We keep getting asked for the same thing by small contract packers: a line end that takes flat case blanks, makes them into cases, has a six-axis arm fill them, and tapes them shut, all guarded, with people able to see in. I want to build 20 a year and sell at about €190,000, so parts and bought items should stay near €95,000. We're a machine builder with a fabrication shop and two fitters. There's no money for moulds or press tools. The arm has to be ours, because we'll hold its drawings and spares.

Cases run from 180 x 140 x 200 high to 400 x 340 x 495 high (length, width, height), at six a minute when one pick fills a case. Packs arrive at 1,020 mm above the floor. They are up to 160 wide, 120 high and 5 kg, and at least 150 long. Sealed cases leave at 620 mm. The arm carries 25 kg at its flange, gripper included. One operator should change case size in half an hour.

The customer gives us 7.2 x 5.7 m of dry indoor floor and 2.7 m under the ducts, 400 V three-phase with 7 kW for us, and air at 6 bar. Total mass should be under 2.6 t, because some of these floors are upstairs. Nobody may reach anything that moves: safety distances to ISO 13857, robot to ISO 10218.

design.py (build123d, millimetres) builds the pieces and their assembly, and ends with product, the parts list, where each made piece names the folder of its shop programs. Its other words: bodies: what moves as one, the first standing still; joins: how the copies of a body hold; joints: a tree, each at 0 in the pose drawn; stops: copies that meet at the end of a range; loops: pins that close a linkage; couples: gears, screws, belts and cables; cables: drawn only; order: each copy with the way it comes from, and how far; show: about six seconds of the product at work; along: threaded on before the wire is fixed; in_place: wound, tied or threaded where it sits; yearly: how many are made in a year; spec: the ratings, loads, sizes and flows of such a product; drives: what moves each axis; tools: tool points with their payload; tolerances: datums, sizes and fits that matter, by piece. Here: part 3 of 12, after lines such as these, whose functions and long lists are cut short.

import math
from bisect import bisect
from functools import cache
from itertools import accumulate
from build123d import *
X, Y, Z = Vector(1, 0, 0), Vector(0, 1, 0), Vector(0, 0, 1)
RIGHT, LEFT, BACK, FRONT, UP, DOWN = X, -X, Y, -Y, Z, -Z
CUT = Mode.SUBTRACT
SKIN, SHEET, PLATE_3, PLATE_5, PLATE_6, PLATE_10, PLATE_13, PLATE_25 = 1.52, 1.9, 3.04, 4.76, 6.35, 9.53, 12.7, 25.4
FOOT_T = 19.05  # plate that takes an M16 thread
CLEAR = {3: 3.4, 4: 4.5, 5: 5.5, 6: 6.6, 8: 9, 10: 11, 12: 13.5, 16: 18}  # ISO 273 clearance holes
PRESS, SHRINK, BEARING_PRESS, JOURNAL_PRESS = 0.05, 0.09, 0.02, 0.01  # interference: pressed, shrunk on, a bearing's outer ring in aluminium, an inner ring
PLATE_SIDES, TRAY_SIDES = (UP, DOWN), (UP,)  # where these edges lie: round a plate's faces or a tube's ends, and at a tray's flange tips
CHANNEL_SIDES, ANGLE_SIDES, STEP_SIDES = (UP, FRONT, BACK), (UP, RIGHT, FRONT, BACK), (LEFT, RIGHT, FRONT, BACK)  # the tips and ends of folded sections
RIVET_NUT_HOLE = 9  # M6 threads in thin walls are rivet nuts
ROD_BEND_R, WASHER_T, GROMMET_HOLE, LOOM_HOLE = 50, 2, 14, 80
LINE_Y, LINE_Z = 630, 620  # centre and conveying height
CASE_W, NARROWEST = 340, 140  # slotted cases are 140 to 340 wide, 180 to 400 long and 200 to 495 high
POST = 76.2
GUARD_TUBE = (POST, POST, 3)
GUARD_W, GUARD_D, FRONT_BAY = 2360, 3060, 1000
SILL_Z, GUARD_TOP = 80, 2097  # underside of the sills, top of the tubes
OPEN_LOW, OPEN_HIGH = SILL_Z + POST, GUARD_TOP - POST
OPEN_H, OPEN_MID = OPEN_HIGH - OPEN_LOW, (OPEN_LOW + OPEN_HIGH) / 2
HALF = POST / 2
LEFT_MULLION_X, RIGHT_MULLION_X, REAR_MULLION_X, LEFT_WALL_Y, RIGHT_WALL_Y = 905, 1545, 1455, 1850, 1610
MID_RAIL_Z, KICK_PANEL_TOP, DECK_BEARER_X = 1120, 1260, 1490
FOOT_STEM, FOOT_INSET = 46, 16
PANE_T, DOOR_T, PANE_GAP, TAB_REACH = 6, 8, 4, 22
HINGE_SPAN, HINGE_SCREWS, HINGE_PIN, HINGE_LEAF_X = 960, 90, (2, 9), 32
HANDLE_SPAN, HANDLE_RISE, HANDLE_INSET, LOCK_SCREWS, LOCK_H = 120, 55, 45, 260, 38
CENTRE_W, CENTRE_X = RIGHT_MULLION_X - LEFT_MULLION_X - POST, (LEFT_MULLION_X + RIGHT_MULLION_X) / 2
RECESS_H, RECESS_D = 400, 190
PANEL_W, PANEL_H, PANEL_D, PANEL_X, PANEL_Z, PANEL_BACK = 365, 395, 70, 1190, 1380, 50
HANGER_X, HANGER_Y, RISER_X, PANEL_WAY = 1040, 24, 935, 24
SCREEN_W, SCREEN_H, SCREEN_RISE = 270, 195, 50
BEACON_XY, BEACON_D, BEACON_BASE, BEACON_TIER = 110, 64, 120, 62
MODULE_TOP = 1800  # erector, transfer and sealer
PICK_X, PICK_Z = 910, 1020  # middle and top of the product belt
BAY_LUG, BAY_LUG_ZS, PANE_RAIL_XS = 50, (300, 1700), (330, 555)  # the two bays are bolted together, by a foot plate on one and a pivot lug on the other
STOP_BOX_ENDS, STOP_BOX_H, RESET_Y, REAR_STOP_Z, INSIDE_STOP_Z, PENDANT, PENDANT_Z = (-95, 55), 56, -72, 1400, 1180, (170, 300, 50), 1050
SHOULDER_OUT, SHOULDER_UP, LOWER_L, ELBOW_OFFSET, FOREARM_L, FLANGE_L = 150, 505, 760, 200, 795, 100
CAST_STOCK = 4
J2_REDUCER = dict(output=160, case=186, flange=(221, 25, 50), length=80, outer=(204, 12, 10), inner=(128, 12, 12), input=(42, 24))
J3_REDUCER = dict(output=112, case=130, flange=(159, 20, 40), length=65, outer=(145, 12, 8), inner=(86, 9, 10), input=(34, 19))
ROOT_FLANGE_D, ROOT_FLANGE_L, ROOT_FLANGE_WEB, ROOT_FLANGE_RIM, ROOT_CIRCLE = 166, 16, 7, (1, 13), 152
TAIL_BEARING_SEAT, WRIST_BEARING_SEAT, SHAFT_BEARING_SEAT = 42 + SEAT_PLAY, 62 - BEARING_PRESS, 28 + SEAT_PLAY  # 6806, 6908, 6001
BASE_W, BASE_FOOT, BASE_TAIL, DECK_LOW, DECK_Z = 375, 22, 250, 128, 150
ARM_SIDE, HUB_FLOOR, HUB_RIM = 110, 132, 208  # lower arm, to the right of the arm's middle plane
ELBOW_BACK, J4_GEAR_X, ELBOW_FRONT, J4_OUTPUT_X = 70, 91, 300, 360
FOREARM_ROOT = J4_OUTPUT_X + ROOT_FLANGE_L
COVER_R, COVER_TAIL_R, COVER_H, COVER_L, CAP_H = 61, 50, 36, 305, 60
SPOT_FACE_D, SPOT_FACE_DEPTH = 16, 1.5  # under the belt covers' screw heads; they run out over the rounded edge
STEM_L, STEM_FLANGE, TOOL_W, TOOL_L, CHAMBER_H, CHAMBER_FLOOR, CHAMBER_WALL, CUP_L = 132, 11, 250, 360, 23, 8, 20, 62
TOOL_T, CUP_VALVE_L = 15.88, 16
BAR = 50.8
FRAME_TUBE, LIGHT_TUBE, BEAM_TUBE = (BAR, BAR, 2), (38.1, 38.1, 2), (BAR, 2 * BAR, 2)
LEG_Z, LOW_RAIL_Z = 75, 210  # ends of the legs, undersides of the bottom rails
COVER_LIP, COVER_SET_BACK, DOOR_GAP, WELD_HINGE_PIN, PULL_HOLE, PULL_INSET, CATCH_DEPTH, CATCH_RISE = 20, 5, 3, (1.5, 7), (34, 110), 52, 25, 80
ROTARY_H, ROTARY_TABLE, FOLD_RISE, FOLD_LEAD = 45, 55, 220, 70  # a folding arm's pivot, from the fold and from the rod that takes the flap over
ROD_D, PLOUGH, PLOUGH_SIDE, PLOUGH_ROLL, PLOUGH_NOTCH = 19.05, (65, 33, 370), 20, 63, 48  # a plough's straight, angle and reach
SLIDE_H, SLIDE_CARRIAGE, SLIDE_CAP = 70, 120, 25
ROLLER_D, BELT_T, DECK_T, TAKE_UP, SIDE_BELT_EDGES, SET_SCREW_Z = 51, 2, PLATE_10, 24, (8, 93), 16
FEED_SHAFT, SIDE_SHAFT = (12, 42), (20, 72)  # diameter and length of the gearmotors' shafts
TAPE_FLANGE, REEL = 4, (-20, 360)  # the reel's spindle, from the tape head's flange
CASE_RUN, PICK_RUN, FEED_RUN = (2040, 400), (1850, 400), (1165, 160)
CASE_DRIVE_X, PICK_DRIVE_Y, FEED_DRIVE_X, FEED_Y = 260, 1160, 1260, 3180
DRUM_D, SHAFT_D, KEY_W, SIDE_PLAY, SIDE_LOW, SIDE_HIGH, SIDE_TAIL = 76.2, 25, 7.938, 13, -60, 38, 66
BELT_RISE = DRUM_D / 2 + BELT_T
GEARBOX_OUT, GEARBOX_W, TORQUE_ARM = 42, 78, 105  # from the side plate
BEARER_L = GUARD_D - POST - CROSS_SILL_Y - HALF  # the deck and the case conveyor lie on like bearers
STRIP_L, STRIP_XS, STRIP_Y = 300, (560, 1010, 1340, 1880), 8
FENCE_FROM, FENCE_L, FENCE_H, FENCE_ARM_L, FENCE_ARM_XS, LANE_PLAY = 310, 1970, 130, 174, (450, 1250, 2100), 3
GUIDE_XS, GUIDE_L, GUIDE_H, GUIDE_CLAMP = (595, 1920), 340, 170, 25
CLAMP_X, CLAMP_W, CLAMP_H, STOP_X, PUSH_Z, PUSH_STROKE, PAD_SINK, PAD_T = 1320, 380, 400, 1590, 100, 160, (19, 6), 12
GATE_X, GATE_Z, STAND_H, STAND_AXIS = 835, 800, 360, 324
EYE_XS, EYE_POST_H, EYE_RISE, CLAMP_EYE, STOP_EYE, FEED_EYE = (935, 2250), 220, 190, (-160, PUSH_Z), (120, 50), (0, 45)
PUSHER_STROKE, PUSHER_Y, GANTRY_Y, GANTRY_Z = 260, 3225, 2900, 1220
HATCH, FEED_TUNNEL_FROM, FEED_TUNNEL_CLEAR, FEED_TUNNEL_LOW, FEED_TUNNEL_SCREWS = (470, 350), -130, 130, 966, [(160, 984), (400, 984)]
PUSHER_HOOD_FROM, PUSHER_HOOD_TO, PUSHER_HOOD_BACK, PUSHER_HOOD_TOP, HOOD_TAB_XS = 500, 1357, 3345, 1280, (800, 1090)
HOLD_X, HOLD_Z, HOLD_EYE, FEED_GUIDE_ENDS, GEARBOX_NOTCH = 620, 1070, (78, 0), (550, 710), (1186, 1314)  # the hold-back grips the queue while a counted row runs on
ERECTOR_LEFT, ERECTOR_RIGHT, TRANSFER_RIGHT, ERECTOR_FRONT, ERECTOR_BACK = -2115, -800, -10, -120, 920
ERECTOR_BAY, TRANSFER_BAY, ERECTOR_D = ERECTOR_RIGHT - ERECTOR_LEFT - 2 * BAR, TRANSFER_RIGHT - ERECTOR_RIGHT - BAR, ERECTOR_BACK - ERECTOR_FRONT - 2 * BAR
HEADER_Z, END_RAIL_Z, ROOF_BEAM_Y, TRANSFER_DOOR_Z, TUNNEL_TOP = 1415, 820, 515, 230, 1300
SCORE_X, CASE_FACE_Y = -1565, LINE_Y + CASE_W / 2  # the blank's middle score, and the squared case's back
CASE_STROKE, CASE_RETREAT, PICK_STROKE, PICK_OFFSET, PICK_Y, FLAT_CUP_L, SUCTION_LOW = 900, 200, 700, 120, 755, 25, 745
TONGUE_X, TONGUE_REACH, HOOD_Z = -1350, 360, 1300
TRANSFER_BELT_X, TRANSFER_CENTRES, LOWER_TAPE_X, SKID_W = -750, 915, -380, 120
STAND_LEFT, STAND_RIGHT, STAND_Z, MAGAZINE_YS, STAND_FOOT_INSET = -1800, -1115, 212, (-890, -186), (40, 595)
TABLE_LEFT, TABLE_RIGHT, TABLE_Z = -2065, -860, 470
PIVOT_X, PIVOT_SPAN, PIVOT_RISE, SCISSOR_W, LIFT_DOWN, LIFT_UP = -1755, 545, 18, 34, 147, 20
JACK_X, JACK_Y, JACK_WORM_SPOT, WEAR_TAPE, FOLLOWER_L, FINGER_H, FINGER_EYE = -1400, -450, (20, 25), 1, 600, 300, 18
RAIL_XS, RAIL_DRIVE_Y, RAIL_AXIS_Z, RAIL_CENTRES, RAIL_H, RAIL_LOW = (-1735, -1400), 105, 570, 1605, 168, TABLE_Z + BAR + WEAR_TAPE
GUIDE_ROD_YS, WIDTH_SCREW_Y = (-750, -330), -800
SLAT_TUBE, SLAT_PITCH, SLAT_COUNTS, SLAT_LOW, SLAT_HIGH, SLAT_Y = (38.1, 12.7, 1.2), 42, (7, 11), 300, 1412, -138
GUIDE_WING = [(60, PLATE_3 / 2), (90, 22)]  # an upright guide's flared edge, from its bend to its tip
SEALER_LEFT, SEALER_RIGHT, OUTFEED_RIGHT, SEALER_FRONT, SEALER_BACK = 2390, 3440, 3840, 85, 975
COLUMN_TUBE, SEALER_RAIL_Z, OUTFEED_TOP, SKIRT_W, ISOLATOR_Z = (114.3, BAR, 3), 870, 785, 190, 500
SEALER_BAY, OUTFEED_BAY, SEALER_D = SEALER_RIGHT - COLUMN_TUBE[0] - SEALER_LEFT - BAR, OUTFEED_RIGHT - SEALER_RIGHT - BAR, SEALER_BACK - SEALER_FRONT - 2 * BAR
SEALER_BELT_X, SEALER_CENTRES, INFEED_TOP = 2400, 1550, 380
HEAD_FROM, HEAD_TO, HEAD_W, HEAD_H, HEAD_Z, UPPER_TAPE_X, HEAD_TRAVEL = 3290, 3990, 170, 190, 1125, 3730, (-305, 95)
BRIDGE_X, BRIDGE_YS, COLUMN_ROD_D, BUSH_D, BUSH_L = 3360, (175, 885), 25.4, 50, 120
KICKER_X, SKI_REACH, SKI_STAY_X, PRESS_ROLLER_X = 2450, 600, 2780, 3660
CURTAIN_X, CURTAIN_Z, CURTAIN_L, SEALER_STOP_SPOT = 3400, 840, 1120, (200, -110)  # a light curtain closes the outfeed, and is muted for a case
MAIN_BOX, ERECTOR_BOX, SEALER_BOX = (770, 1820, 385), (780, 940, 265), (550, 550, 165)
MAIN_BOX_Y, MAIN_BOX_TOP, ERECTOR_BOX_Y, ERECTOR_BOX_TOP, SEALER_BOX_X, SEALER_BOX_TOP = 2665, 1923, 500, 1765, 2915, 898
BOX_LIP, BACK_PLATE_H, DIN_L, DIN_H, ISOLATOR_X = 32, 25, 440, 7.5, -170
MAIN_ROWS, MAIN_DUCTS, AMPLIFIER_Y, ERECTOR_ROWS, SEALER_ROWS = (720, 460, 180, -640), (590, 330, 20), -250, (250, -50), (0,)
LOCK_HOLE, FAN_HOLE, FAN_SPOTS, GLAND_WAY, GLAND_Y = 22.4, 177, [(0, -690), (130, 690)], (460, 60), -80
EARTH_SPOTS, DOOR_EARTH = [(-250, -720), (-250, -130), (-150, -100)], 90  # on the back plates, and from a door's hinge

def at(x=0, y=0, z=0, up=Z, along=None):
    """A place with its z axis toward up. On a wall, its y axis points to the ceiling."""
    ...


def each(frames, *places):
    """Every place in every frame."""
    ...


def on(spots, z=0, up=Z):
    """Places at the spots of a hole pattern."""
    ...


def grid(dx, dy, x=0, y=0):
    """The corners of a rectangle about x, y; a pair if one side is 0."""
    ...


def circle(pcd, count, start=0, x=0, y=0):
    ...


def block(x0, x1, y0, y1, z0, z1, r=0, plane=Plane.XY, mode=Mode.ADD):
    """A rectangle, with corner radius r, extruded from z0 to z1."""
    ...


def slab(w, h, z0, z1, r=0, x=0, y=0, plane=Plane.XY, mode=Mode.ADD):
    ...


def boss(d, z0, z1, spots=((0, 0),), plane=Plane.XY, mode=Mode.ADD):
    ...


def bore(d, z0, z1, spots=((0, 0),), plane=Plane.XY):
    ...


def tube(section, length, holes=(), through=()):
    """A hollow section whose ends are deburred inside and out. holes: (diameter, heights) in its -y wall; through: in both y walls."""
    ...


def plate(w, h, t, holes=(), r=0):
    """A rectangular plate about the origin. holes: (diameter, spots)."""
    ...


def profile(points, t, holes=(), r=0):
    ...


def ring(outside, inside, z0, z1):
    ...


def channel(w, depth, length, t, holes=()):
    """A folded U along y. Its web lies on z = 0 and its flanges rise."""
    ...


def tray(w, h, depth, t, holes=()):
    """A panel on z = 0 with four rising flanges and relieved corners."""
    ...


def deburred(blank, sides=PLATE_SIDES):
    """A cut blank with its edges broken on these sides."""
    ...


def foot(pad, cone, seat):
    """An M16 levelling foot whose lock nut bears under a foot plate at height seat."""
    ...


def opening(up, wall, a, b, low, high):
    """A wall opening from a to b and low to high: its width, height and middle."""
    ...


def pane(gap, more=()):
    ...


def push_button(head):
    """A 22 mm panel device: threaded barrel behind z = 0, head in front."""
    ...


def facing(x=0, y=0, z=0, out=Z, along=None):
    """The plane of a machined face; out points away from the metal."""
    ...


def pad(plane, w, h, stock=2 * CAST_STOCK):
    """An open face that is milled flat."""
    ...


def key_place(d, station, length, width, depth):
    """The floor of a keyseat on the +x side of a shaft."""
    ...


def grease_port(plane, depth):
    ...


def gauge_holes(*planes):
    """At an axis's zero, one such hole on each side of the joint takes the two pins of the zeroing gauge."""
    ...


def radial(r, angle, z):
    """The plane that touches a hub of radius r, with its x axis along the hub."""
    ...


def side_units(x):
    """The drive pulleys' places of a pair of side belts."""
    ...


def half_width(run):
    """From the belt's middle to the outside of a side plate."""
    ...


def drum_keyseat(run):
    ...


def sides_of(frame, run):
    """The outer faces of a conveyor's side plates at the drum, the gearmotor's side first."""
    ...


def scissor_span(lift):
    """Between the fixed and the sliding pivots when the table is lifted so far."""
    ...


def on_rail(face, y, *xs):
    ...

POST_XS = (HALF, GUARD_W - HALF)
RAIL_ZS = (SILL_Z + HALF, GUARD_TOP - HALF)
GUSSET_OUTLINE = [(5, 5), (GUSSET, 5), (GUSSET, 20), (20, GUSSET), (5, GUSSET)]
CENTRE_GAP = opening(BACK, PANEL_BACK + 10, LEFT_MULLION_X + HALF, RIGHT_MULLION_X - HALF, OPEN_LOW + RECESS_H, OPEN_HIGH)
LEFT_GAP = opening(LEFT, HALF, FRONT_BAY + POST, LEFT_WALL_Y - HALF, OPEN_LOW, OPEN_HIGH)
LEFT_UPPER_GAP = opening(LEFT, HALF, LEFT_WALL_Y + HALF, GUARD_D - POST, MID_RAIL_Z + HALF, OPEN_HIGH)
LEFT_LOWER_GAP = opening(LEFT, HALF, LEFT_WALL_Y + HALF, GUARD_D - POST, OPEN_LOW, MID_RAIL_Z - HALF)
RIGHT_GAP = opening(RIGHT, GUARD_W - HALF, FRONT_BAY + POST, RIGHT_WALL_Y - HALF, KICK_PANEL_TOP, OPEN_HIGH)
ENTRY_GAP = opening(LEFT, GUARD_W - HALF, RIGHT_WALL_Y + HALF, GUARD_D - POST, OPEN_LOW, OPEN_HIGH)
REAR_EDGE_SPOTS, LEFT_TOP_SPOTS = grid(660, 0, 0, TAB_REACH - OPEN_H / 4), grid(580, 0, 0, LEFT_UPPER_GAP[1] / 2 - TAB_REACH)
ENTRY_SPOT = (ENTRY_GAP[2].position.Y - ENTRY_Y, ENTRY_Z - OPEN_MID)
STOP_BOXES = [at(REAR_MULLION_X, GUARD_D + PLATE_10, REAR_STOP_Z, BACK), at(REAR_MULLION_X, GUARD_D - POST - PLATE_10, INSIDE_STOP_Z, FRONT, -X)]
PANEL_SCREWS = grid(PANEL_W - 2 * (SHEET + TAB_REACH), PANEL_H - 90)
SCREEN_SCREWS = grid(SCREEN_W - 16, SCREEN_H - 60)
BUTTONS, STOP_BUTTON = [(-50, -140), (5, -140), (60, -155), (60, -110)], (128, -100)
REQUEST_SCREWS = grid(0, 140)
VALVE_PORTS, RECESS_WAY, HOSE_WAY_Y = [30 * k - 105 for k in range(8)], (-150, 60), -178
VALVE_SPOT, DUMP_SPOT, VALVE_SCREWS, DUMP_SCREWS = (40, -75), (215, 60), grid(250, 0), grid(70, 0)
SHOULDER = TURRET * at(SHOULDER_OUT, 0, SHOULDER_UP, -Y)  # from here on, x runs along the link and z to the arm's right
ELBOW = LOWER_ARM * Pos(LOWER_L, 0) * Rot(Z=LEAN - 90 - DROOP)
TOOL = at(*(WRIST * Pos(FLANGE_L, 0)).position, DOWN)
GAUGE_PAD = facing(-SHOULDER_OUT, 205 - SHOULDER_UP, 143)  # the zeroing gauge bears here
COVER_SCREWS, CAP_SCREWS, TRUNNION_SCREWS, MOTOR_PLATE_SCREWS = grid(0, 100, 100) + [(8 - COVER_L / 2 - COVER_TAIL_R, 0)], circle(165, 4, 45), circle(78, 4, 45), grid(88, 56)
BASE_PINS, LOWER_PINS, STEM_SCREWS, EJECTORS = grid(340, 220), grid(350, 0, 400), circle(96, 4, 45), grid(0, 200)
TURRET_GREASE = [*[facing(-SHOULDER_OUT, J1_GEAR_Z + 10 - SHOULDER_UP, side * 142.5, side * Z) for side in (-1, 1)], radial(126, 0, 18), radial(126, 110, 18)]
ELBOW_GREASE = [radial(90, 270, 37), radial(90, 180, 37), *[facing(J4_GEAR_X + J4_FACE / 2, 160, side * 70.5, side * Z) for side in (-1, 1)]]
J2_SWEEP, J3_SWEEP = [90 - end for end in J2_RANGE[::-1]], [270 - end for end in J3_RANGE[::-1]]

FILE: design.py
J2_STOP, J3_STOP = SHOULDER * Pos(Z=ARM_SIDE - J2_REDUCER["flange"][1]), ELBOW * Pos(Z=ARM_SIDE - J3_REDUCER["flange"][1])
TURRET_CLAMP, ELBOW_CLAMP, WRIST_CLIP = radial(125.6, sum(J2_SWEEP) / 2, 16), radial(90.9, sum(J3_SWEEP) / 2, 10), facing(40, 50.5, 0, Y)
BASE_JIG = gauge_holes(facing(0, -144, 140, -Y)) + [(facing(z=-CAST_STOCK, out=-Z), BASE_PINS, 8, BASE_FOOT + CAST_STOCK + 3, "ream")]
TURRET_JIG = [*[row for port, depth in zip(TURRET_GREASE, (54, 54, 74, 74)) for row in grease_port(port, depth)],
              *gauge_holes(GAUGE_PAD, radial(125, 0, 48)), (TURRET_CLAMP, [(0, 0)], 8, 14, "tap")]
LOWER_JIG = gauge_holes(facing(0, -130.5, 160, -Y), facing(LOWER_L, 90.5, 160, Y))
ELBOW_JIG = [*[row for port, depth in zip(ELBOW_GREASE, (45, 45, 20, 20)) for row in grease_port(port, depth)],
             *gauge_holes(radial(89, 180, 60), facing(ELBOW_FRONT - 8, 98.4, 6, -Y)), (ELBOW_CLAMP, [(0, 0)], 8, 21, "tap")]
FOREARM_JIG = gauge_holes(facing(FOREARM_ROOT + 8, -85, 6, -Y), facing(FOREARM_L, 65.5, 56, Y))
WRIST_JIG = gauge_holes(facing(0, 53.5, 25, Y)) + [(WRIST_CLIP, [(0, 0)], 5, 10, "tap")]
COVER_FACES = [pad(facing(out=-Z), COVER_L + 2 * COVER_R + 8, 2 * COVER_R + 8)]
COVER_HOLES = [(facing(out=-Z), COVER_SCREWS, CLEAR[5], COVER_H, "drill"), (facing(z=COVER_H), COVER_SCREWS, SPOT_FACE_D, SPOT_FACE_DEPTH, "spot face")]
ROLL_JOURNAL, WRIST_JOURNAL, CROSS_JOURNAL = [(d + JOURNAL_PRESS) / 2 for d in (30, 40, 12)]  # radii, ground to k5
ROLL_KEY, PULLEY_KEY, BEVEL_KEY = (30, 241, 20, 5, 1.9), (14, 23, 5, 5, 3), (12, -52, 8, 4, 2.5)  # shaft, station, length between centres, width, depth
ROLL_SHAFT = [(12, 0), (14.5, 0), (ROLL_JOURNAL, 0.5), (ROLL_JOURNAL, 35), (15.875, 35), (15.875, 220), (15, 220), (15, 259.5), (14.5, 260), (12, 260)]
TRUNNION = [(14.5, -34), (19.5, -34), (WRIST_JOURNAL, -33.5), (WRIST_JOURNAL, -22), (22.5, -22), (22.5, -19), (31.5, -19), (31.98, -18.5), (31.98, 0), (46, 0), (46, 8), (14.5, 8),
            *[(SHAFT_BEARING_SEAT / 2, z) for z in (7.5, 0)], (12, 0), (12, -26), *[(SHAFT_BEARING_SEAT / 2, z) for z in (-26, -33.5)]]
CROSS_SHAFT = [(0, -62), (5.5, -62), (CROSS_JOURNAL, -61.5), (CROSS_JOURNAL, 8), (8, 8), (8, 16), (7, 16), (7, 29.5), (6.5, 30), (0, 30)]
FOREARM_FLANGE = [(15, 0), (60, 0), (60, -2.5), (60.5, -3), (66, -3), (66, ROOT_FLANGE_RIM[0]), *[(ROOT_FLANGE_D / 2, z) for z in ROOT_FLANGE_RIM], (59.98, ROOT_FLANGE_RIM[1]),
                  (59.98, ROOT_FLANGE_L - 0.7), (59.5, ROOT_FLANGE_L - 0.2), (55.5, ROOT_FLANGE_L - 0.2), (55.5, ROOT_FLANGE_WEB), (15, ROOT_FLANGE_WEB)]
TOOL_STEM = [(10, -5), (15.2, -5), (15.73, -4.5), (15.73, 0), (36, 0), (37, 1), (37, STEM_L - STEM_FLANGE), (55, STEM_L - STEM_FLANGE), (55, STEM_L), (32, STEM_L), (32, 10), (10, 10)]
MOTOR_CAP = [(0, 0), (72, 0), (74, CAP_H - SKIN), (88, CAP_H - SKIN)]  # middle line of the sheet, from the crown to the flange
CHAMBER = TOOL * Pos(Z=STEM_L + TOOL_T)
ROTARY_SCREWS, TABLE_SCREWS, CARRIAGE_SCREWS, SMALL_MOTOR_SCREWS, TAPE_SCREWS = grid(100, 0), grid(36, 0), grid(90, 40), grid(42, 42), grid(340, 98)
PULLEY_PLACE = Pos(Z=5)
SET_SCREW, SIDE_SET_SCREW = [PULLEY_PLACE * at(1 - d / 2 - 16, 0, SET_SCREW_Z, -X) for d, _ in (FEED_SHAFT, SIDE_SHAFT)]
CASE_BELT, PICK_BELT, FEED_BELT = at(CASE_DRIVE_X, LINE_Y, LINE_Z - BELT_RISE, -Y), at(PICK_X, PICK_DRIVE_Y, PICK_Z - BELT_RISE, X), at(FEED_DRIVE_X, FEED_Y, PICK_Z - BELT_RISE, Y)
CONVEYORS = [(CASE_BELT, CASE_RUN), (PICK_BELT, PICK_RUN), (FEED_BELT, FEED_RUN)]
DRUM_SIDES = [side for conveyor in CONVEYORS for side in sides_of(*conveyor)]
DRUM_KEYS = [frame * key_place(*drum_keyseat(run)).location for frame, run in CONVEYORS]
AXLE_ENDS, TORQUE_SCREW = [side * Pos(run[0], 0) for frame, run in CONVEYORS for side in sides_of(frame, run)], Pos(TORQUE_ARM, 0, GEARBOX_OUT + 10)
FLANGE_SCREWS, CYLINDER_SCREWS, YOKE_SCREWS, STRIP_SCREWS = grid(99, 0), grid(100, 0), grid(24, 0), grid(STRIP_L - 60, 0)
FENCE_SCREWS, GUIDE_SCREWS = grid(600, 0) + grid(1800, 0), grid(GUIDE_L - 50, 0)
CASE_FRONT, CASE_BACK, CASE_EDGE = LINE_Y - half_width(CASE_RUN), LINE_Y + half_width(CASE_RUN), LINE_Z - BELT_RISE + SIDE_HIGH
FENCE_Y, GUIDE_Y, FENCE_LOW = LINE_Y + CASE_W / 2 + LANE_PLAY, LINE_Y - CASE_W / 2 - LANE_PLAY, CASE_EDGE + FOOT_T - PLATE_3
FENCE_D = CASE_BACK - PLATE_6 - FENCE_Y
FENCE_TOP = at(FENCE_FROM + FENCE_L / 2, FENCE_Y + FENCE_D - 16, FENCE_LOW + FENCE_H)
FENCE_PADS = [at(x, FENCE_Y + FENCE_D + 25, CASE_EDGE + FOOT_T) for x in FENCE_ARM_XS]
TRESTLE_Z = PICK_Z - BELT_RISE + SIDE_LOW - BAR
PICK_TRESTLE_YS, FEED_TRESTLE_XS = (FRONT_BAY + POST + BAR / 2, GUARD_D - POST - BAR / 2), (460, 1060)
PICK_SPAN, FEED_SPAN = 2 * half_width(PICK_RUN) + 10, 2 * (FEED_Y - GUARD_D)
TRESTLE_LEGS = [spot for y in PICK_TRESTLE_YS for spot in grid(PICK_SPAN - BAR, 0, PICK_X, y)] + [spot for x in FEED_TRESTLE_XS for spot in grid(0, FEED_SPAN - BAR, x, FEED_Y)]
STRIPS = [at(x, CASE_FRONT, LINE_Z - BELT_RISE + STRIP_Y, FRONT) for x in STRIP_XS]
PUSHERS = [at(x, CASE_FRONT, CASE_EDGE + PUSH_Z, BACK) for x in (CLAMP_X, STOP_X)]
GATE = at(GATE_X, CASE_FRONT - PLATE_6 - 70, GATE_Z, RIGHT)
PRODUCT_STOP, FEED_STOP = at(PICK_X, PICK_DRIVE_Y - SIDE_TAIL, PICK_Z - 10, FRONT), at(PICK_X + 195, FEED_Y, PICK_Z - BELT_RISE + SIDE_HIGH, X)
DEAD_PLATE_SCREWS, BEARING_NUTS, TORQUE_NUT = grid(300, 0, 0, -32), on(FLANGE_SCREWS, -PLATE_6, -Z), at(TORQUE_ARM, 0, -PLATE_6, -Z)
PHOTOCELLS = [*[at(x, CASE_FRONT, CASE_EDGE + EYE_RISE, FRONT) for x in EYE_XS], PUSHERS[0] * at(CLAMP_EYE[0], up=-Z), PRODUCT_STOP * Pos(*STOP_EYE, PLATE_6), FEED_STOP * Pos(*FEED_EYE, PLATE_6)]
GUIDE_PADS = [at(x, CASE_FRONT - GUIDE_CLAMP, CASE_EDGE + PLATE_10) for x in GUIDE_XS]
FEED_LINKS = [at(x + side * (BAR / 2 + 98), GUARD_D + TAB_REACH, RAIL_ZS[0], along=-side * X) for x, side in zip(FEED_TRESTLE_XS, (1, -1))]
PUSHER = at(PICK_X, PUSHER_Y, GANTRY_Z, DOWN, -Y)
FEED_LOW, FEED_IN, FEED_OUT, PUSHER_HOOD_FRONT = TRESTLE_Z + BAR, FEED_Y - half_width(FEED_RUN), FEED_Y + half_width(FEED_RUN), GUARD_D - HALF + PANE_T + 2
FEED_TIES = [at(x, GUARD_D + TAB_REACH, FEED_LOW - PLATE_3, along=toward) for x, toward in ((HALF, X), (REAR_MULLION_X, -X))]
HOLD_BACK, FEED_EYE_WAY = at(HOLD_X, PUSHER_HOOD_BACK, HOLD_Z, FRONT), (1181, GUARD_D - 18)
FEED_TUNNEL_TOP, FEED_TUNNEL_L = PICK_Z + FEED_TUNNEL_CLEAR + PANE_T, PUSHER_HOOD_FROM + 5 - FEED_TUNNEL_FROM
FEED_TUNNEL = at(FEED_TUNNEL_FROM + FEED_TUNNEL_L / 2, FEED_Y, FEED_TUNNEL_TOP, DOWN, Y)
HOOD_FLOOR_SIDES = (DOWN, facing(z=PLATE_3))
PUSHER_HOOD = at(0, PUSHER_HOOD_BACK + PANE_T, PUSHER_HOOD_TOP, DOWN)
HOOD_TABS = [*[at(x, PUSHER_HOOD_BACK, FEED_LOW + TAB_REACH, BACK, Z) for x in HOOD_TAB_XS], at(PUSHER_HOOD_TO - PANE_T, FEED_Y, FEED_LOW + TAB_REACH, RIGHT, Z),
             at(PUSHER_HOOD_FROM + PANE_T, FEED_IN - TAB_REACH, FEED_LOW + 36, LEFT, -Y)]
ERECTOR_XS = (ERECTOR_LEFT + BAR / 2, ERECTOR_RIGHT - BAR / 2, TRANSFER_RIGHT - BAR / 2)
ERECTOR_YS = (ERECTOR_FRONT + BAR / 2, ERECTOR_BACK - BAR / 2)
ERECTOR_MID_Y = sum(ERECTOR_YS) / 2
ERECTOR_LEGS = [(x, y) for x in ERECTOR_XS for y in ERECTOR_YS]
FRAME_ZS = (LOW_RAIL_Z + BAR / 2, MODULE_TOP - BAR / 2)
ERECTOR_SPAN, TRANSFER_SPAN, END_SPAN = (ERECTOR_LEFT + BAR, ERECTOR_RIGHT - BAR), (ERECTOR_RIGHT, TRANSFER_RIGHT - BAR), (ERECTOR_FRONT + BAR, ERECTOR_BACK - BAR)
WALL = (LOW_RAIL_Z + BAR, MODULE_TOP - BAR)
HEADER_GAP = opening(BACK, ERECTOR_FRONT + COVER_SET_BACK, *ERECTOR_SPAN, HEADER_Z, WALL[1])
HOOD_GAP = opening(BACK, ERECTOR_FRONT + 2 * COVER_SET_BACK, *ERECTOR_SPAN, HOOD_Z, HEADER_Z)
ERECTOR_DOOR = at(ERECTOR_SPAN[0], ERECTOR_BACK, sum(WALL) / 2, BACK, X)  # to the erecting bay and its valves
LOWER_END_GAP, UPPER_END_GAP = [opening(RIGHT, ERECTOR_LEFT + COVER_SET_BACK, *END_SPAN, *span) for span in ((WALL[0], END_RAIL_Z), (END_RAIL_Z + BAR, WALL[1]))]
TRANSFER_END_GAP = opening(LEFT, TRANSFER_RIGHT - COVER_SET_BACK, *END_SPAN, TUNNEL_TOP, WALL[1])
STATION_SPOT, STATION_SCREWS, AIR_SPOT, AIR_SCREWS = (-505, -30), grid(120, 0), (255, 110), grid(200, 0)
AIR_HOLE, ERECTOR_VALVE_SPOT, ERECTOR_DUMP_SPOT = (20, AIR_SPOT[1]), (0, -60), (-60, AIR_SPOT[1])
STATION, AIR_UNIT = HEADER_GAP[2] * at(*STATION_SPOT, 0, -Z, -X), LOWER_END_GAP[2] * at(*AIR_SPOT, 0, -Z, -X)
TRANSFER_DOOR_H = WALL[1] - TRANSFER_DOOR_Z
TRANSFER_DOOR = at(TRANSFER_SPAN[1], ERECTOR_FRONT, TRANSFER_DOOR_Z + TRANSFER_DOOR_H / 2, FRONT, -X)
TAPE_DOOR = at(TRANSFER_SPAN[0], ERECTOR_BACK, TRANSFER_DOOR.position.Z, BACK, X)  # to the lower tape roll, since with wide blanks the shutter laps the front door
CARRIAGE = at(SCORE_X + PICK_OFFSET, ROOF_BEAM_Y, WALL[1] - PLATE_10, DOWN)
CASE_AXIS = CARRIAGE * Pos(-CASE_RETREAT, 0)
PICKER = at(SCORE_X + PICK_OFFSET, PICK_Y, CARRIAGE.position.Z - SLIDE_H - PLATE_13, DOWN, -Y)
HANGER_Z, SUCTION_BACK = PICKER.position.Z - SLIDE_H, FLAT_CUP_L + PLATE_6
WING_Z = HANGER_Z - PLATE_6 - ROTARY_TABLE
OPENER = at(SCORE_X, CASE_FACE_Y, HANGER_Z - PLATE_6, DOWN)
HANGER, WING = [at(SCORE_X, CASE_FACE_Y + SUCTION_BACK, z, DOWN, -Y) for z in (HANGER_Z, WING_Z)]
HANGER_CUPS, WING_CUPS = grid(48, 70, -108, HANGER_Z - SUCTION_LOW - 65), grid(48, 70, 86, WING_Z - SUCTION_LOW - 65)
MANIFOLD_SPOT = (-103, HANGER_Z - SUCTION_LOW - 260)
MANIFOLD = HANGER * at(0, *MANIFOLD_SPOT, -X)
ERECTOR_VALVES, ERECTOR_DUMP = each([LOWER_END_GAP[2]], *on([ERECTOR_VALVE_SPOT, ERECTOR_DUMP_SPOT], SKIN))
TUCKER = at(TONGUE_X - FOLD_LEAD, LINE_Y - BAR / 2, LINE_Z - FOLD_RISE, BACK)
TONGUE = (LINE_Z - ROD_D / 2 - WALL[0] - PLATE_6, 90, TONGUE_REACH)
TRANSFER_BELTS = side_units(TRANSFER_BELT_X)
SKID_FROM, SKID_TO = -852, CASE_DRIVE_X - 45
LOWER_TAPE = at(LOWER_TAPE_X, LINE_Y, LINE_Z - DECK_T, DOWN)
REEL_PLACE = at(REEL[0], 0, REEL[1], -Y)
LIGHT = LIGHT_TUBE[0]
STAND_MID_Z, TABLE_MID_Z, MAGAZINE_MID_Y = STAND_Z + LIGHT / 2, TABLE_Z + BAR / 2, sum(MAGAZINE_YS) / 2
PIVOT_LOW, PIVOT_HIGH = STAND_Z + LIGHT + PIVOT_RISE, TABLE_Z - PIVOT_RISE
PIVOT_H = PIVOT_HIGH - PIVOT_LOW
SCISSOR_L, SCISSOR_ANGLE = math.hypot(PIVOT_SPAN, PIVOT_H), math.degrees(math.atan2(PIVOT_H, PIVOT_SPAN))
PIVOT_TRAVEL = (scissor_span(LIFT_UP) - PIVOT_SPAN, scissor_span(-LIFT_DOWN) - PIVOT_SPAN)
LOW_FIXED, LOW_SLIDING, HIGH_FIXED, HIGH_SLIDING = [at(PIVOT_X + dx, MAGAZINE_MID_Y, z, FRONT) for z in (PIVOT_LOW, PIVOT_HIGH) for dx in (0, PIVOT_SPAN)]
CROSSING = at(PIVOT_X + PIVOT_SPAN / 2, MAGAZINE_MID_Y, PIVOT_LOW + PIVOT_H / 2, FRONT)
LUG_REACH = MAGAZINE_YS[1] - MAGAZINE_MID_Y
LUG_SIDES = [Pos(Z=-LUG_REACH), Pos(Z=LUG_REACH)]
JACK, JACK_SEAT, JACK_HEAD = at(JACK_X, JACK_Y, STAND_Z), at(JACK_X, MAGAZINE_MID_Y, STAND_Z, DOWN), at(JACK_X, JACK_Y, TABLE_Z, DOWN)
JACK_SCREWS, JACK_SEAT_SCREWS, JACK_HEAD_SCREWS = grid(48, 38), grid(50, 2 * LUG_REACH), grid(50, 0)
JACK_WORM, LIFT_SHAFT = [JACK * at(x - JACK_X, *JACK_WORM_SPOT, X) for x in (JACK_X, STAND_RIGHT)]
STAND_NUTS, JACK_BAR_NUTS = [(RIVET_NUT_HOLE, [JACK_X + x - start for x, _ in JACK_HEAD_SCREWS]) for start in (STAND_LEFT, TABLE_LEFT + BAR)]
WIDTH_SCREWS = [at(TABLE_LEFT, WIDTH_SCREW_Y, TABLE_MID_Z, -X), at(TABLE_RIGHT, WIDTH_SCREW_Y, TABLE_MID_Z, X)]
RAILS = [at(x, RAIL_DRIVE_Y, RAIL_AXIS_Z, inward, -Y) for x, inward in zip(RAIL_XS, (X, -X))]  # on the rails' inner faces
WING_TIP = (Vector(GUIDE_WING[1]) - Vector(GUIDE_WING[0])).normalized()
BLANK_GUIDE_SIDES = (UP, DOWN, WING_TIP, Vector(-WING_TIP.X, WING_TIP.Y))
RAIL_SIDES = list(zip(RAIL_XS, (-1, 1)))
FINGER_POSTS = [at(x + side * 8, RAIL_DRIVE_Y - 28, RAIL_LOW + RAIL_H + FINGER_H / 2, side * X, Y) for x, side in RAIL_SIDES]
BLANK_EYES = each(FINGER_POSTS, Pos(FINGER_EYE, 0, PLATE_6))
FOLLOWERS = [at(x - side * 27, RAIL_DRIVE_Y - 25, RAIL_AXIS_Z + ROLLER_D / 2 + BELT_T) for x, side in RAIL_SIDES]
SLATS = [[at(x + side * (53 + k * SLAT_PITCH), SLAT_Y, SLAT_LOW) for k in range(count)] for (x, side), count in zip(RAIL_SIDES, SLAT_COUNTS)]
SHUTTER_TIES = [[at(x + side * PLATE_3, SLAT_Y + SLAT_TUBE[1] / 2, z, BACK, side * X) for z in (RAIL_LOW + RAIL_H / 2, SLAT_HIGH - 85)] for x, side in RAIL_SIDES]


def both_ends(frame, reach):
    """Two places that face outward, reach to either side of a frame."""
    return [frame * at(z=reach), frame * at(z=-reach, up=-Z)]


LINKS = [at(x, y, MODULE_TOP) for x in POST_XS for y in (POST + TAB_REACH, FRONT_BAY - POST - TAB_REACH)]
RAIL_TRAVELS = (RAIL_XS[0] - TABLE_LEFT - BAR - 42.75, TABLE_RIGHT - RAIL_XS[1] - BAR - 42.75)
SEALER_YS = (SEALER_FRONT + BAR / 2, SEALER_BACK - BAR / 2)
SEALER_MID_Y = sum(SEALER_YS) / 2
SEALER_XS, COLUMN_X = (SEALER_LEFT + BAR / 2, OUTFEED_RIGHT - BAR / 2), SEALER_RIGHT - COLUMN_TUBE[0] / 2
SEALER_LEGS = [(x, y) for x in SEALER_XS for y in SEALER_YS]
SEALER_SPAN = (SEALER_LEFT + BAR, SEALER_LEFT + BAR + SEALER_BAY)
SEALER_BACK_GAP = opening(FRONT, SEALER_BACK - COVER_SET_BACK, *SEALER_SPAN, *WALL)
SKIRT_GAPS = [opening(BACK, SEALER_FRONT + COVER_SET_BACK, x, x + SKIRT_W, WALL[0], SEALER_RAIL_Z) for x in (SEALER_SPAN[0], SEALER_SPAN[1] - SKIRT_W)]
OUTFEED_GAP = opening(BACK, SEALER_FRONT + COVER_SET_BACK, SEALER_RIGHT, OUTFEED_RIGHT - BAR, WALL[0], OUTFEED_TOP - BAR)
INFEED_GAP = opening(RIGHT, SEALER_LEFT + COVER_SET_BACK, SEALER_FRONT + BAR, SEALER_BACK - BAR, WALL[0], INFEED_TOP)
SEALER_END_GAP = opening(LEFT, SEALER_RIGHT - COVER_SET_BACK, SEALER_FRONT + BAR, SEALER_BACK - BAR, HEAD_Z + HEAD_H + HEAD_TRAVEL[1] + 10, WALL[1])
SEALER_DOOR_H = WALL[1] - SEALER_RAIL_Z - BAR
SEALER_DOOR = at(SEALER_SPAN[0], SEALER_FRONT, WALL[1] - SEALER_DOOR_H / 2, FRONT)
SEALER_BELTS, WIDTH_BAR_XS = side_units(SEALER_BELT_X), (SEALER_XS[0] + BAR, SEALER_XS[1] - BAR)
MODULE_SWITCH, SWITCH_SCREWS = at(COLUMN_X, SEALER_FRONT, ISOLATOR_Z, FRONT), circle(62, 2, 45)
BRIDGE_Z = HEAD_Z + HEAD_H + BAR
BRACKET_ZS = (BRIDGE_Z - BUSH_L / 2 + HEAD_TRAVEL[0] - PLATE_13, BRIDGE_Z + BUSH_L / 2 + HEAD_TRAVEL[1])
HEIGHT_SCREW = at(BRIDGE_X - BAR / 2 - 28.35, BRIDGE_YS[0] + 75, BRACKET_ZS[1] + PLATE_13)
UPPER_TAPE = at(UPPER_TAPE_X, LINE_Y, HEAD_Z + PLATE_6)
KICKER = at(KICKER_X, LINE_Y + BAR / 2, HEAD_Z + FOLD_RISE, FRONT, -X)
NOSE_FROM, SKI_TOP = KICKER_X + FOLD_LEAD - 2, BRIDGE_Z - BAR / 2 - PLATE_6
SKI = (SKI_TOP - HEAD_Z - ROD_D / 2, 90, SKI_REACH)
PRESS_ROLLERS = [at(PRESS_ROLLER_X, LINE_Y + side * (CASE_W + ROLLER_D) / 2, HEAD_Z, DOWN) for side in (-1, 1)]
CURTAINS = [at(CURTAIN_X, y + side * (BAR / 2 + TAB_REACH), CURTAIN_Z, RIGHT, side * Y) for y, side in zip(SEALER_YS, (1, -1))]

CURTAIN_SCREWS, STATION_STOP = grid(0, 560), facing(85, -20, 90, X)
# Emergency stops at the rear door, inside the guard, at the magazine and at the outfeed
STOPS = [*each(STOP_BOXES, Pos(Z=STOP_BOX_H)), STATION * STATION_STOP.location, SEALER_END_GAP[2] * at(*SEALER_STOP_SPOT, 0, -Z)]
BOXES = [MAIN_BOX, ERECTOR_BOX, SEALER_BOX]
CABINETS = [at(GUARD_W + MAIN_BOX[2], MAIN_BOX_Y, MAIN_BOX_TOP - MAIN_BOX[1] / 2, RIGHT),
            at(ERECTOR_LEFT - ERECTOR_BOX[2], ERECTOR_BOX_Y, ERECTOR_BOX_TOP - ERECTOR_BOX[1] / 2, LEFT),
            at(SEALER_BOX_X, SEALER_FRONT - SEALER_BOX[2], SEALER_BOX_TOP - SEALER_BOX[1] / 2, FRONT)]
CABINET_TOPS, CABINET_FLOORS = [[frame * at(0, side * h / 2, -d / 2, side * Y) for frame, (w, h, d) in zip(CABINETS, BOXES)] for side in (1, -1)]
MAIN_FACE, ERECTOR_FACE, SEALER_FACE = [frame * Pos(Z=SHEET + BACK_PLATE_H - box[2]) for frame, box in zip(CABINETS, BOXES)]
DIN_SCREWS, AMPLIFIER_SCREWS = grid(DIN_L - 24, 0), grid(400, 330, 0, AMPLIFIER_Y)
DIN_RAILS = [face * Pos(0, y) for face, rows in ((MAIN_FACE, MAIN_ROWS), (ERECTOR_FACE, ERECTOR_ROWS), (SEALER_FACE, SEALER_ROWS)) for y in rows]
DUCTS = [MAIN_FACE * Pos(0, y) for y in MAIN_DUCTS]
DEVICES = {
    "isolator": on_rail(MAIN_FACE, MAIN_ROWS[0], ISOLATOR_X),
    "breaker": on_rail(MAIN_FACE, MAIN_ROWS[0], -105, -48) + on_rail(ERECTOR_FACE, ERECTOR_ROWS[0], -150) + on_rail(SEALER_FACE, SEALER_ROWS[0], -170),
    "contactor": on_rail(MAIN_FACE, MAIN_ROWS[0], 20, 70),
    "supply": on_rail(MAIN_FACE, MAIN_ROWS[0], 155),
    "logic": on_rail(MAIN_FACE, MAIN_ROWS[1], -95),
    "safety": on_rail(MAIN_FACE, MAIN_ROWS[1], 80),
    "protector": on_rail(MAIN_FACE, MAIN_ROWS[1], 172),
    "inverter": on_rail(MAIN_FACE, MAIN_ROWS[2], -110, 0, 110),
    "starter": on_rail(ERECTOR_FACE, ERECTOR_ROWS[0], -80, -30) + on_rail(SEALER_FACE, SEALER_ROWS[0], -116, -68),
    "remote": on_rail(ERECTOR_FACE, ERECTOR_ROWS[0], 100) + on_rail(SEALER_FACE, SEALER_ROWS[0], 142),
    "terminals": on_rail(MAIN_FACE, MAIN_ROWS[3], -130, 0, 130) + on_rail(ERECTOR_FACE, ERECTOR_ROWS[1], 0) + on_rail(SEALER_FACE, SEALER_ROWS[0], 20),
}
# hinge edge, width and height of each steel door
STEEL_DOORS = [(frame * Pos(BOX_LIP - w / 2, 0), w - 2 * BOX_LIP, h) for frame, (w, h, d) in zip(CABINETS, BOXES)]
STEEL_DOORS += [(TRANSFER_DOOR, TRANSFER_BAY, TRANSFER_DOOR_H), (SEALER_DOOR, SEALER_BAY, SEALER_DOOR_H), (TAPE_DOOR, TRANSFER_BAY, TRANSFER_DOOR_H), (ERECTOR_DOOR, ERECTOR_BAY, WALL[1] - WALL[0])]
DOOR_LEAVES = [edge * at(w / 2, up=-Z) for edge, w, h in STEEL_DOORS]
CATCH_REACH = BOX_LIP + TAB_REACH - SHEET
CATCHES = [edge * at(w - TAB_REACH, CATCH_RISE, -CATCH_DEPTH, along=-X) for edge, w, h in STEEL_DOORS]
DOOR_GRIPS = [edge * Pos(w - PULL_INSET, CATCH_RISE * (k < len(BOXES))) for k, (edge, w, h) in enumerate(STEEL_DOORS)]
CAM_Z = -CATCH_DEPTH - PLATE_6
LOCK_SPINDLES = each(DOOR_GRIPS[:3], Rot(Z=90))  # open, as the doors are hung; a quarter turn locks them
ISOLATOR_SPOT = (ISOLATOR_X, MAIN_ROWS[0])
ISOLATOR_HANDLE, FANS = CABINETS[0] * Pos(*ISOLATOR_SPOT), each(CABINETS[:1], *on(FAN_SPOTS))
PLATE_EARTHS = [face * Pos(*spot) for face, spot in zip((MAIN_FACE, ERECTOR_FACE, SEALER_FACE), EARTH_SPOTS)]
DOOR_EARTHS = [edge * at(DOOR_EARTH, y, -SKIN, -Z, -X) for (edge, w, h), (_, y) in zip(STEEL_DOORS, EARTH_SPOTS)]


# ---- Pieces
def make_guard_post():
    return tube(GUARD_TUBE, GUARD_TOP - SILL_Z)


def make_hinge_post():
    heights = [OPEN_MID - SILL_Z + a + b for a, b in grid(HINGE_SPAN, HINGE_SCREWS)]
    return tube(GUARD_TUBE, GUARD_TOP - SILL_Z, [(RIVET_NUT_HOLE, heights)])


def make_guard_rail():
    return tube(GUARD_TUBE, GUARD_W - 2 * POST)


def make_front_top_rail():
    with BuildPart() as part:
        add(tube(GUARD_TUBE, GUARD_W - 2 * POST))
        bore(PANEL_WAY, 0, POST, [(HANGER_Y - HALF, HANGER_X - POST)], Plane.XZ)
        bore(PANEL_WAY, 0, POST, [(0, RISER_X - POST)], Plane.YZ)  # cable way to the operator panel
    return part.part


def make_guard_sill():
    length = GUARD_W - 2 * POST
    return tube(GUARD_TUBE, length, [(CLEAR[16], (FOOT_INSET, length - FOOT_INSET))])


def make_front_bay_rail():
    return tube(GUARD_TUBE, FRONT_BAY - 2 * POST)


def make_rear_bay_rail():
    return tube(GUARD_TUBE, GUARD_D - FRONT_BAY - 2 * POST)


def make_mullion():
    return tube(GUARD_TUBE, OPEN_H)


def make_lock_mullion():
    return tube(GUARD_TUBE, OPEN_H, [(RIVET_NUT_HOLE, ((OPEN_H - LOCK_SCREWS) / 2, (OPEN_H + LOCK_SCREWS) / 2))], [(GROMMET_HOLE, [OPEN_H / 2])])


def make_mid_rail():
    return tube(GUARD_TUBE, LEFT_UPPER_GAP[0])


def make_deck_bearer():
    return tube(GUARD_TUBE, BEARER_L)


def make_deck_plate():
    return plate(770, 1480, PLATE_3)


def gusset_blank():
    return profile(GUSSET_OUTLINE, PLATE_3)


def make_gusset():
    return deburred(gusset_blank())


def beacon_gusset_blank():
    return profile(GUSSET_OUTLINE, PLATE_3, [(22.4, [(BEACON_XY, BEACON_XY)])])


def make_beacon_gusset():
    return deburred(beacon_gusset_blank())


def make_foot_plate():
    return plate(BAY_LUG, BAY_LUG, FOOT_T, [(16, [(0, 0)])], r=3)


def make_pane_tab():
    return profile([(-TAB_REACH, -35), (2, -35), (12, -25), (12, 25), (2, 35), (-TAB_REACH, 35)], PLATE_6, [(6, [(0, 0)])])


def kick_panel_blank():
    return tray(RIGHT_GAP[0], KICK_PANEL_TOP - OPEN_LOW, 20, SKIN)


def make_kick_panel():
    return deburred(kick_panel_blank(), TRAY_SIDES)


def valve_recess_blank():
    screws = [(x + a, y + b) for (x, y), spots in ((VALVE_SPOT, VALVE_SCREWS), (DUMP_SPOT, DUMP_SCREWS)) for a, b in spots]
    return channel(CENTRE_W, RECESS_D, RECESS_H - SHEET, SHEET, [(7, screws), (40, [RECESS_WAY]), (18, [(VALVE_SPOT[0] + x, HOSE_WAY_Y) for x in VALVE_PORTS])])


def make_valve_recess():
    return deburred(valve_recess_blank(), CHANNEL_SIDES)


def recess_lid_blank():
    return plate(CENTRE_W, RECESS_D, SHEET)


def make_recess_lid():
    return deburred(recess_lid_blank())


def make_panel_hanger():
    return ring(38.1, 34.1, 0, OPEN_HIGH - PANEL_Z - PANEL_H / 2)


def make_operator_box():
    with BuildPart() as part:
        add(tray(PANEL_W, PANEL_H, PANEL_D, SHEET))
        bore(7, -PANEL_W / 2, 0, grid(140, 0, 10, PANEL_D - 30) + [(10, PANEL_D - 30)], Plane.YZ)
        bore(33, -PANEL_H / 2, 0, [(HANGER_X - PANEL_X, PANEL_BACK - HANGER_Y)], Plane.XZ)  # cable way into the hanger
    return part.part


def operator_plate_blank():
    with BuildPart() as part:
        slab(PANEL_W, PANEL_H, 0, PLATE_3, r=4)
        slab(SCREEN_W - 36, SCREEN_H - 20, 0, PLATE_3, r=3, y=SCREEN_RISE, mode=CUT)
        bore(7.5, 0, PLATE_3, PANEL_SCREWS)
        bore(CLEAR[4], 0, PLATE_3, [(x, y + SCREEN_RISE) for x, y in SCREEN_SCREWS])
        bore(22.4, 0, PLATE_3, BUTTONS + [STOP_BUTTON])  # IEC 60947-5-1, 22 mm devices
    return part.part


def make_operator_plate():
    return deburred(operator_plate_blank())


def make_touch_panel():
    with BuildPart() as part:
        slab(SCREEN_W, SCREEN_H, 0, 9, r=4)
        slab(SCREEN_W - 38, SCREEN_H - 22, -45, 0, r=3)
        slab(SCREEN_W - 28, SCREEN_H - 36, 7, 9, y=-6, mode=CUT)
        bore(4, 0, 7, SCREEN_SCREWS)
    return part.part


def make_touch_glass():
    with BuildPart() as part:
        slab(SCREEN_W - 28, SCREEN_H - 36, 7, 9, y=-6)
    return part.part


def make_push_button():
    return push_button([(15, 0), (15, 9), (11, 9), (11, 12), (0, 12)])


def make_emergency_stop_button():
    return push_button([(14, 0), (14, 20), (20, 20), (20, 34, 8), (0, 34)])


def make_stop_collar():
    return ring(60, 22.4, 0, 1.5)


def make_button_nut():
    return ring(29, 22, 0, 6)


def make_request_box():
    with BuildPart() as part:
        block(-25, 30, -140, 140, 0, 55)
        block(14, 45, -140, 140, 8, 115)
        for y in (-100, 100):
            block(45, 55, y - 32, y + 32, 18, 105)
            boss(30, 55, 64, [(y, 62)], Plane.YZ)
        bore(6, 0, 12, REQUEST_SCREWS)
    return part.part


def make_valve_terminal():
    with BuildPart() as part:
        slab(270, 90, 0, 30, r=4)
        for x in VALVE_PORTS:
            slab(22, 76, 30, 68, x=x)
        boss(14, 45, 70, [(x, 15) for x in VALVE_PORTS], Plane.XZ)
        boss(22, -95, -45, grid(120, 0, 0, 15), Plane.XZ)
        bore(6, 0, 14, VALVE_SCREWS)
    return part.part


def make_dump_valve():
    with BuildPart() as part:
        slab(90, 55, 0, 55, r=5)
        boss(36, 55, 68, [(-18, 0)])
        bore(6, 0, 14, DUMP_SCREWS)
    return part.part


def make_guard_foot():
    return foot(100, 38, SILL_Z - FOOT_T)


def make_centre_pane():
    return pane(CENTRE_GAP)


def make_left_pane():
    return pane(LEFT_GAP)


def make_left_upper_pane():
    return pane(LEFT_UPPER_GAP, LEFT_TOP_SPOTS)


def make_left_lower_pane():
    return pane(LEFT_LOWER_GAP)


def make_right_pane():
    return pane(RIGHT_GAP)


def make_entry_pane():
    with BuildPart() as part:
        add(pane(ENTRY_GAP))
        slab(310, 70, 0, PANE_T, 10, *ENTRY_SPOT, mode=CUT)
        bore(8, 0, PANE_T, grid(350, 0, *ENTRY_SPOT))
    return part.part
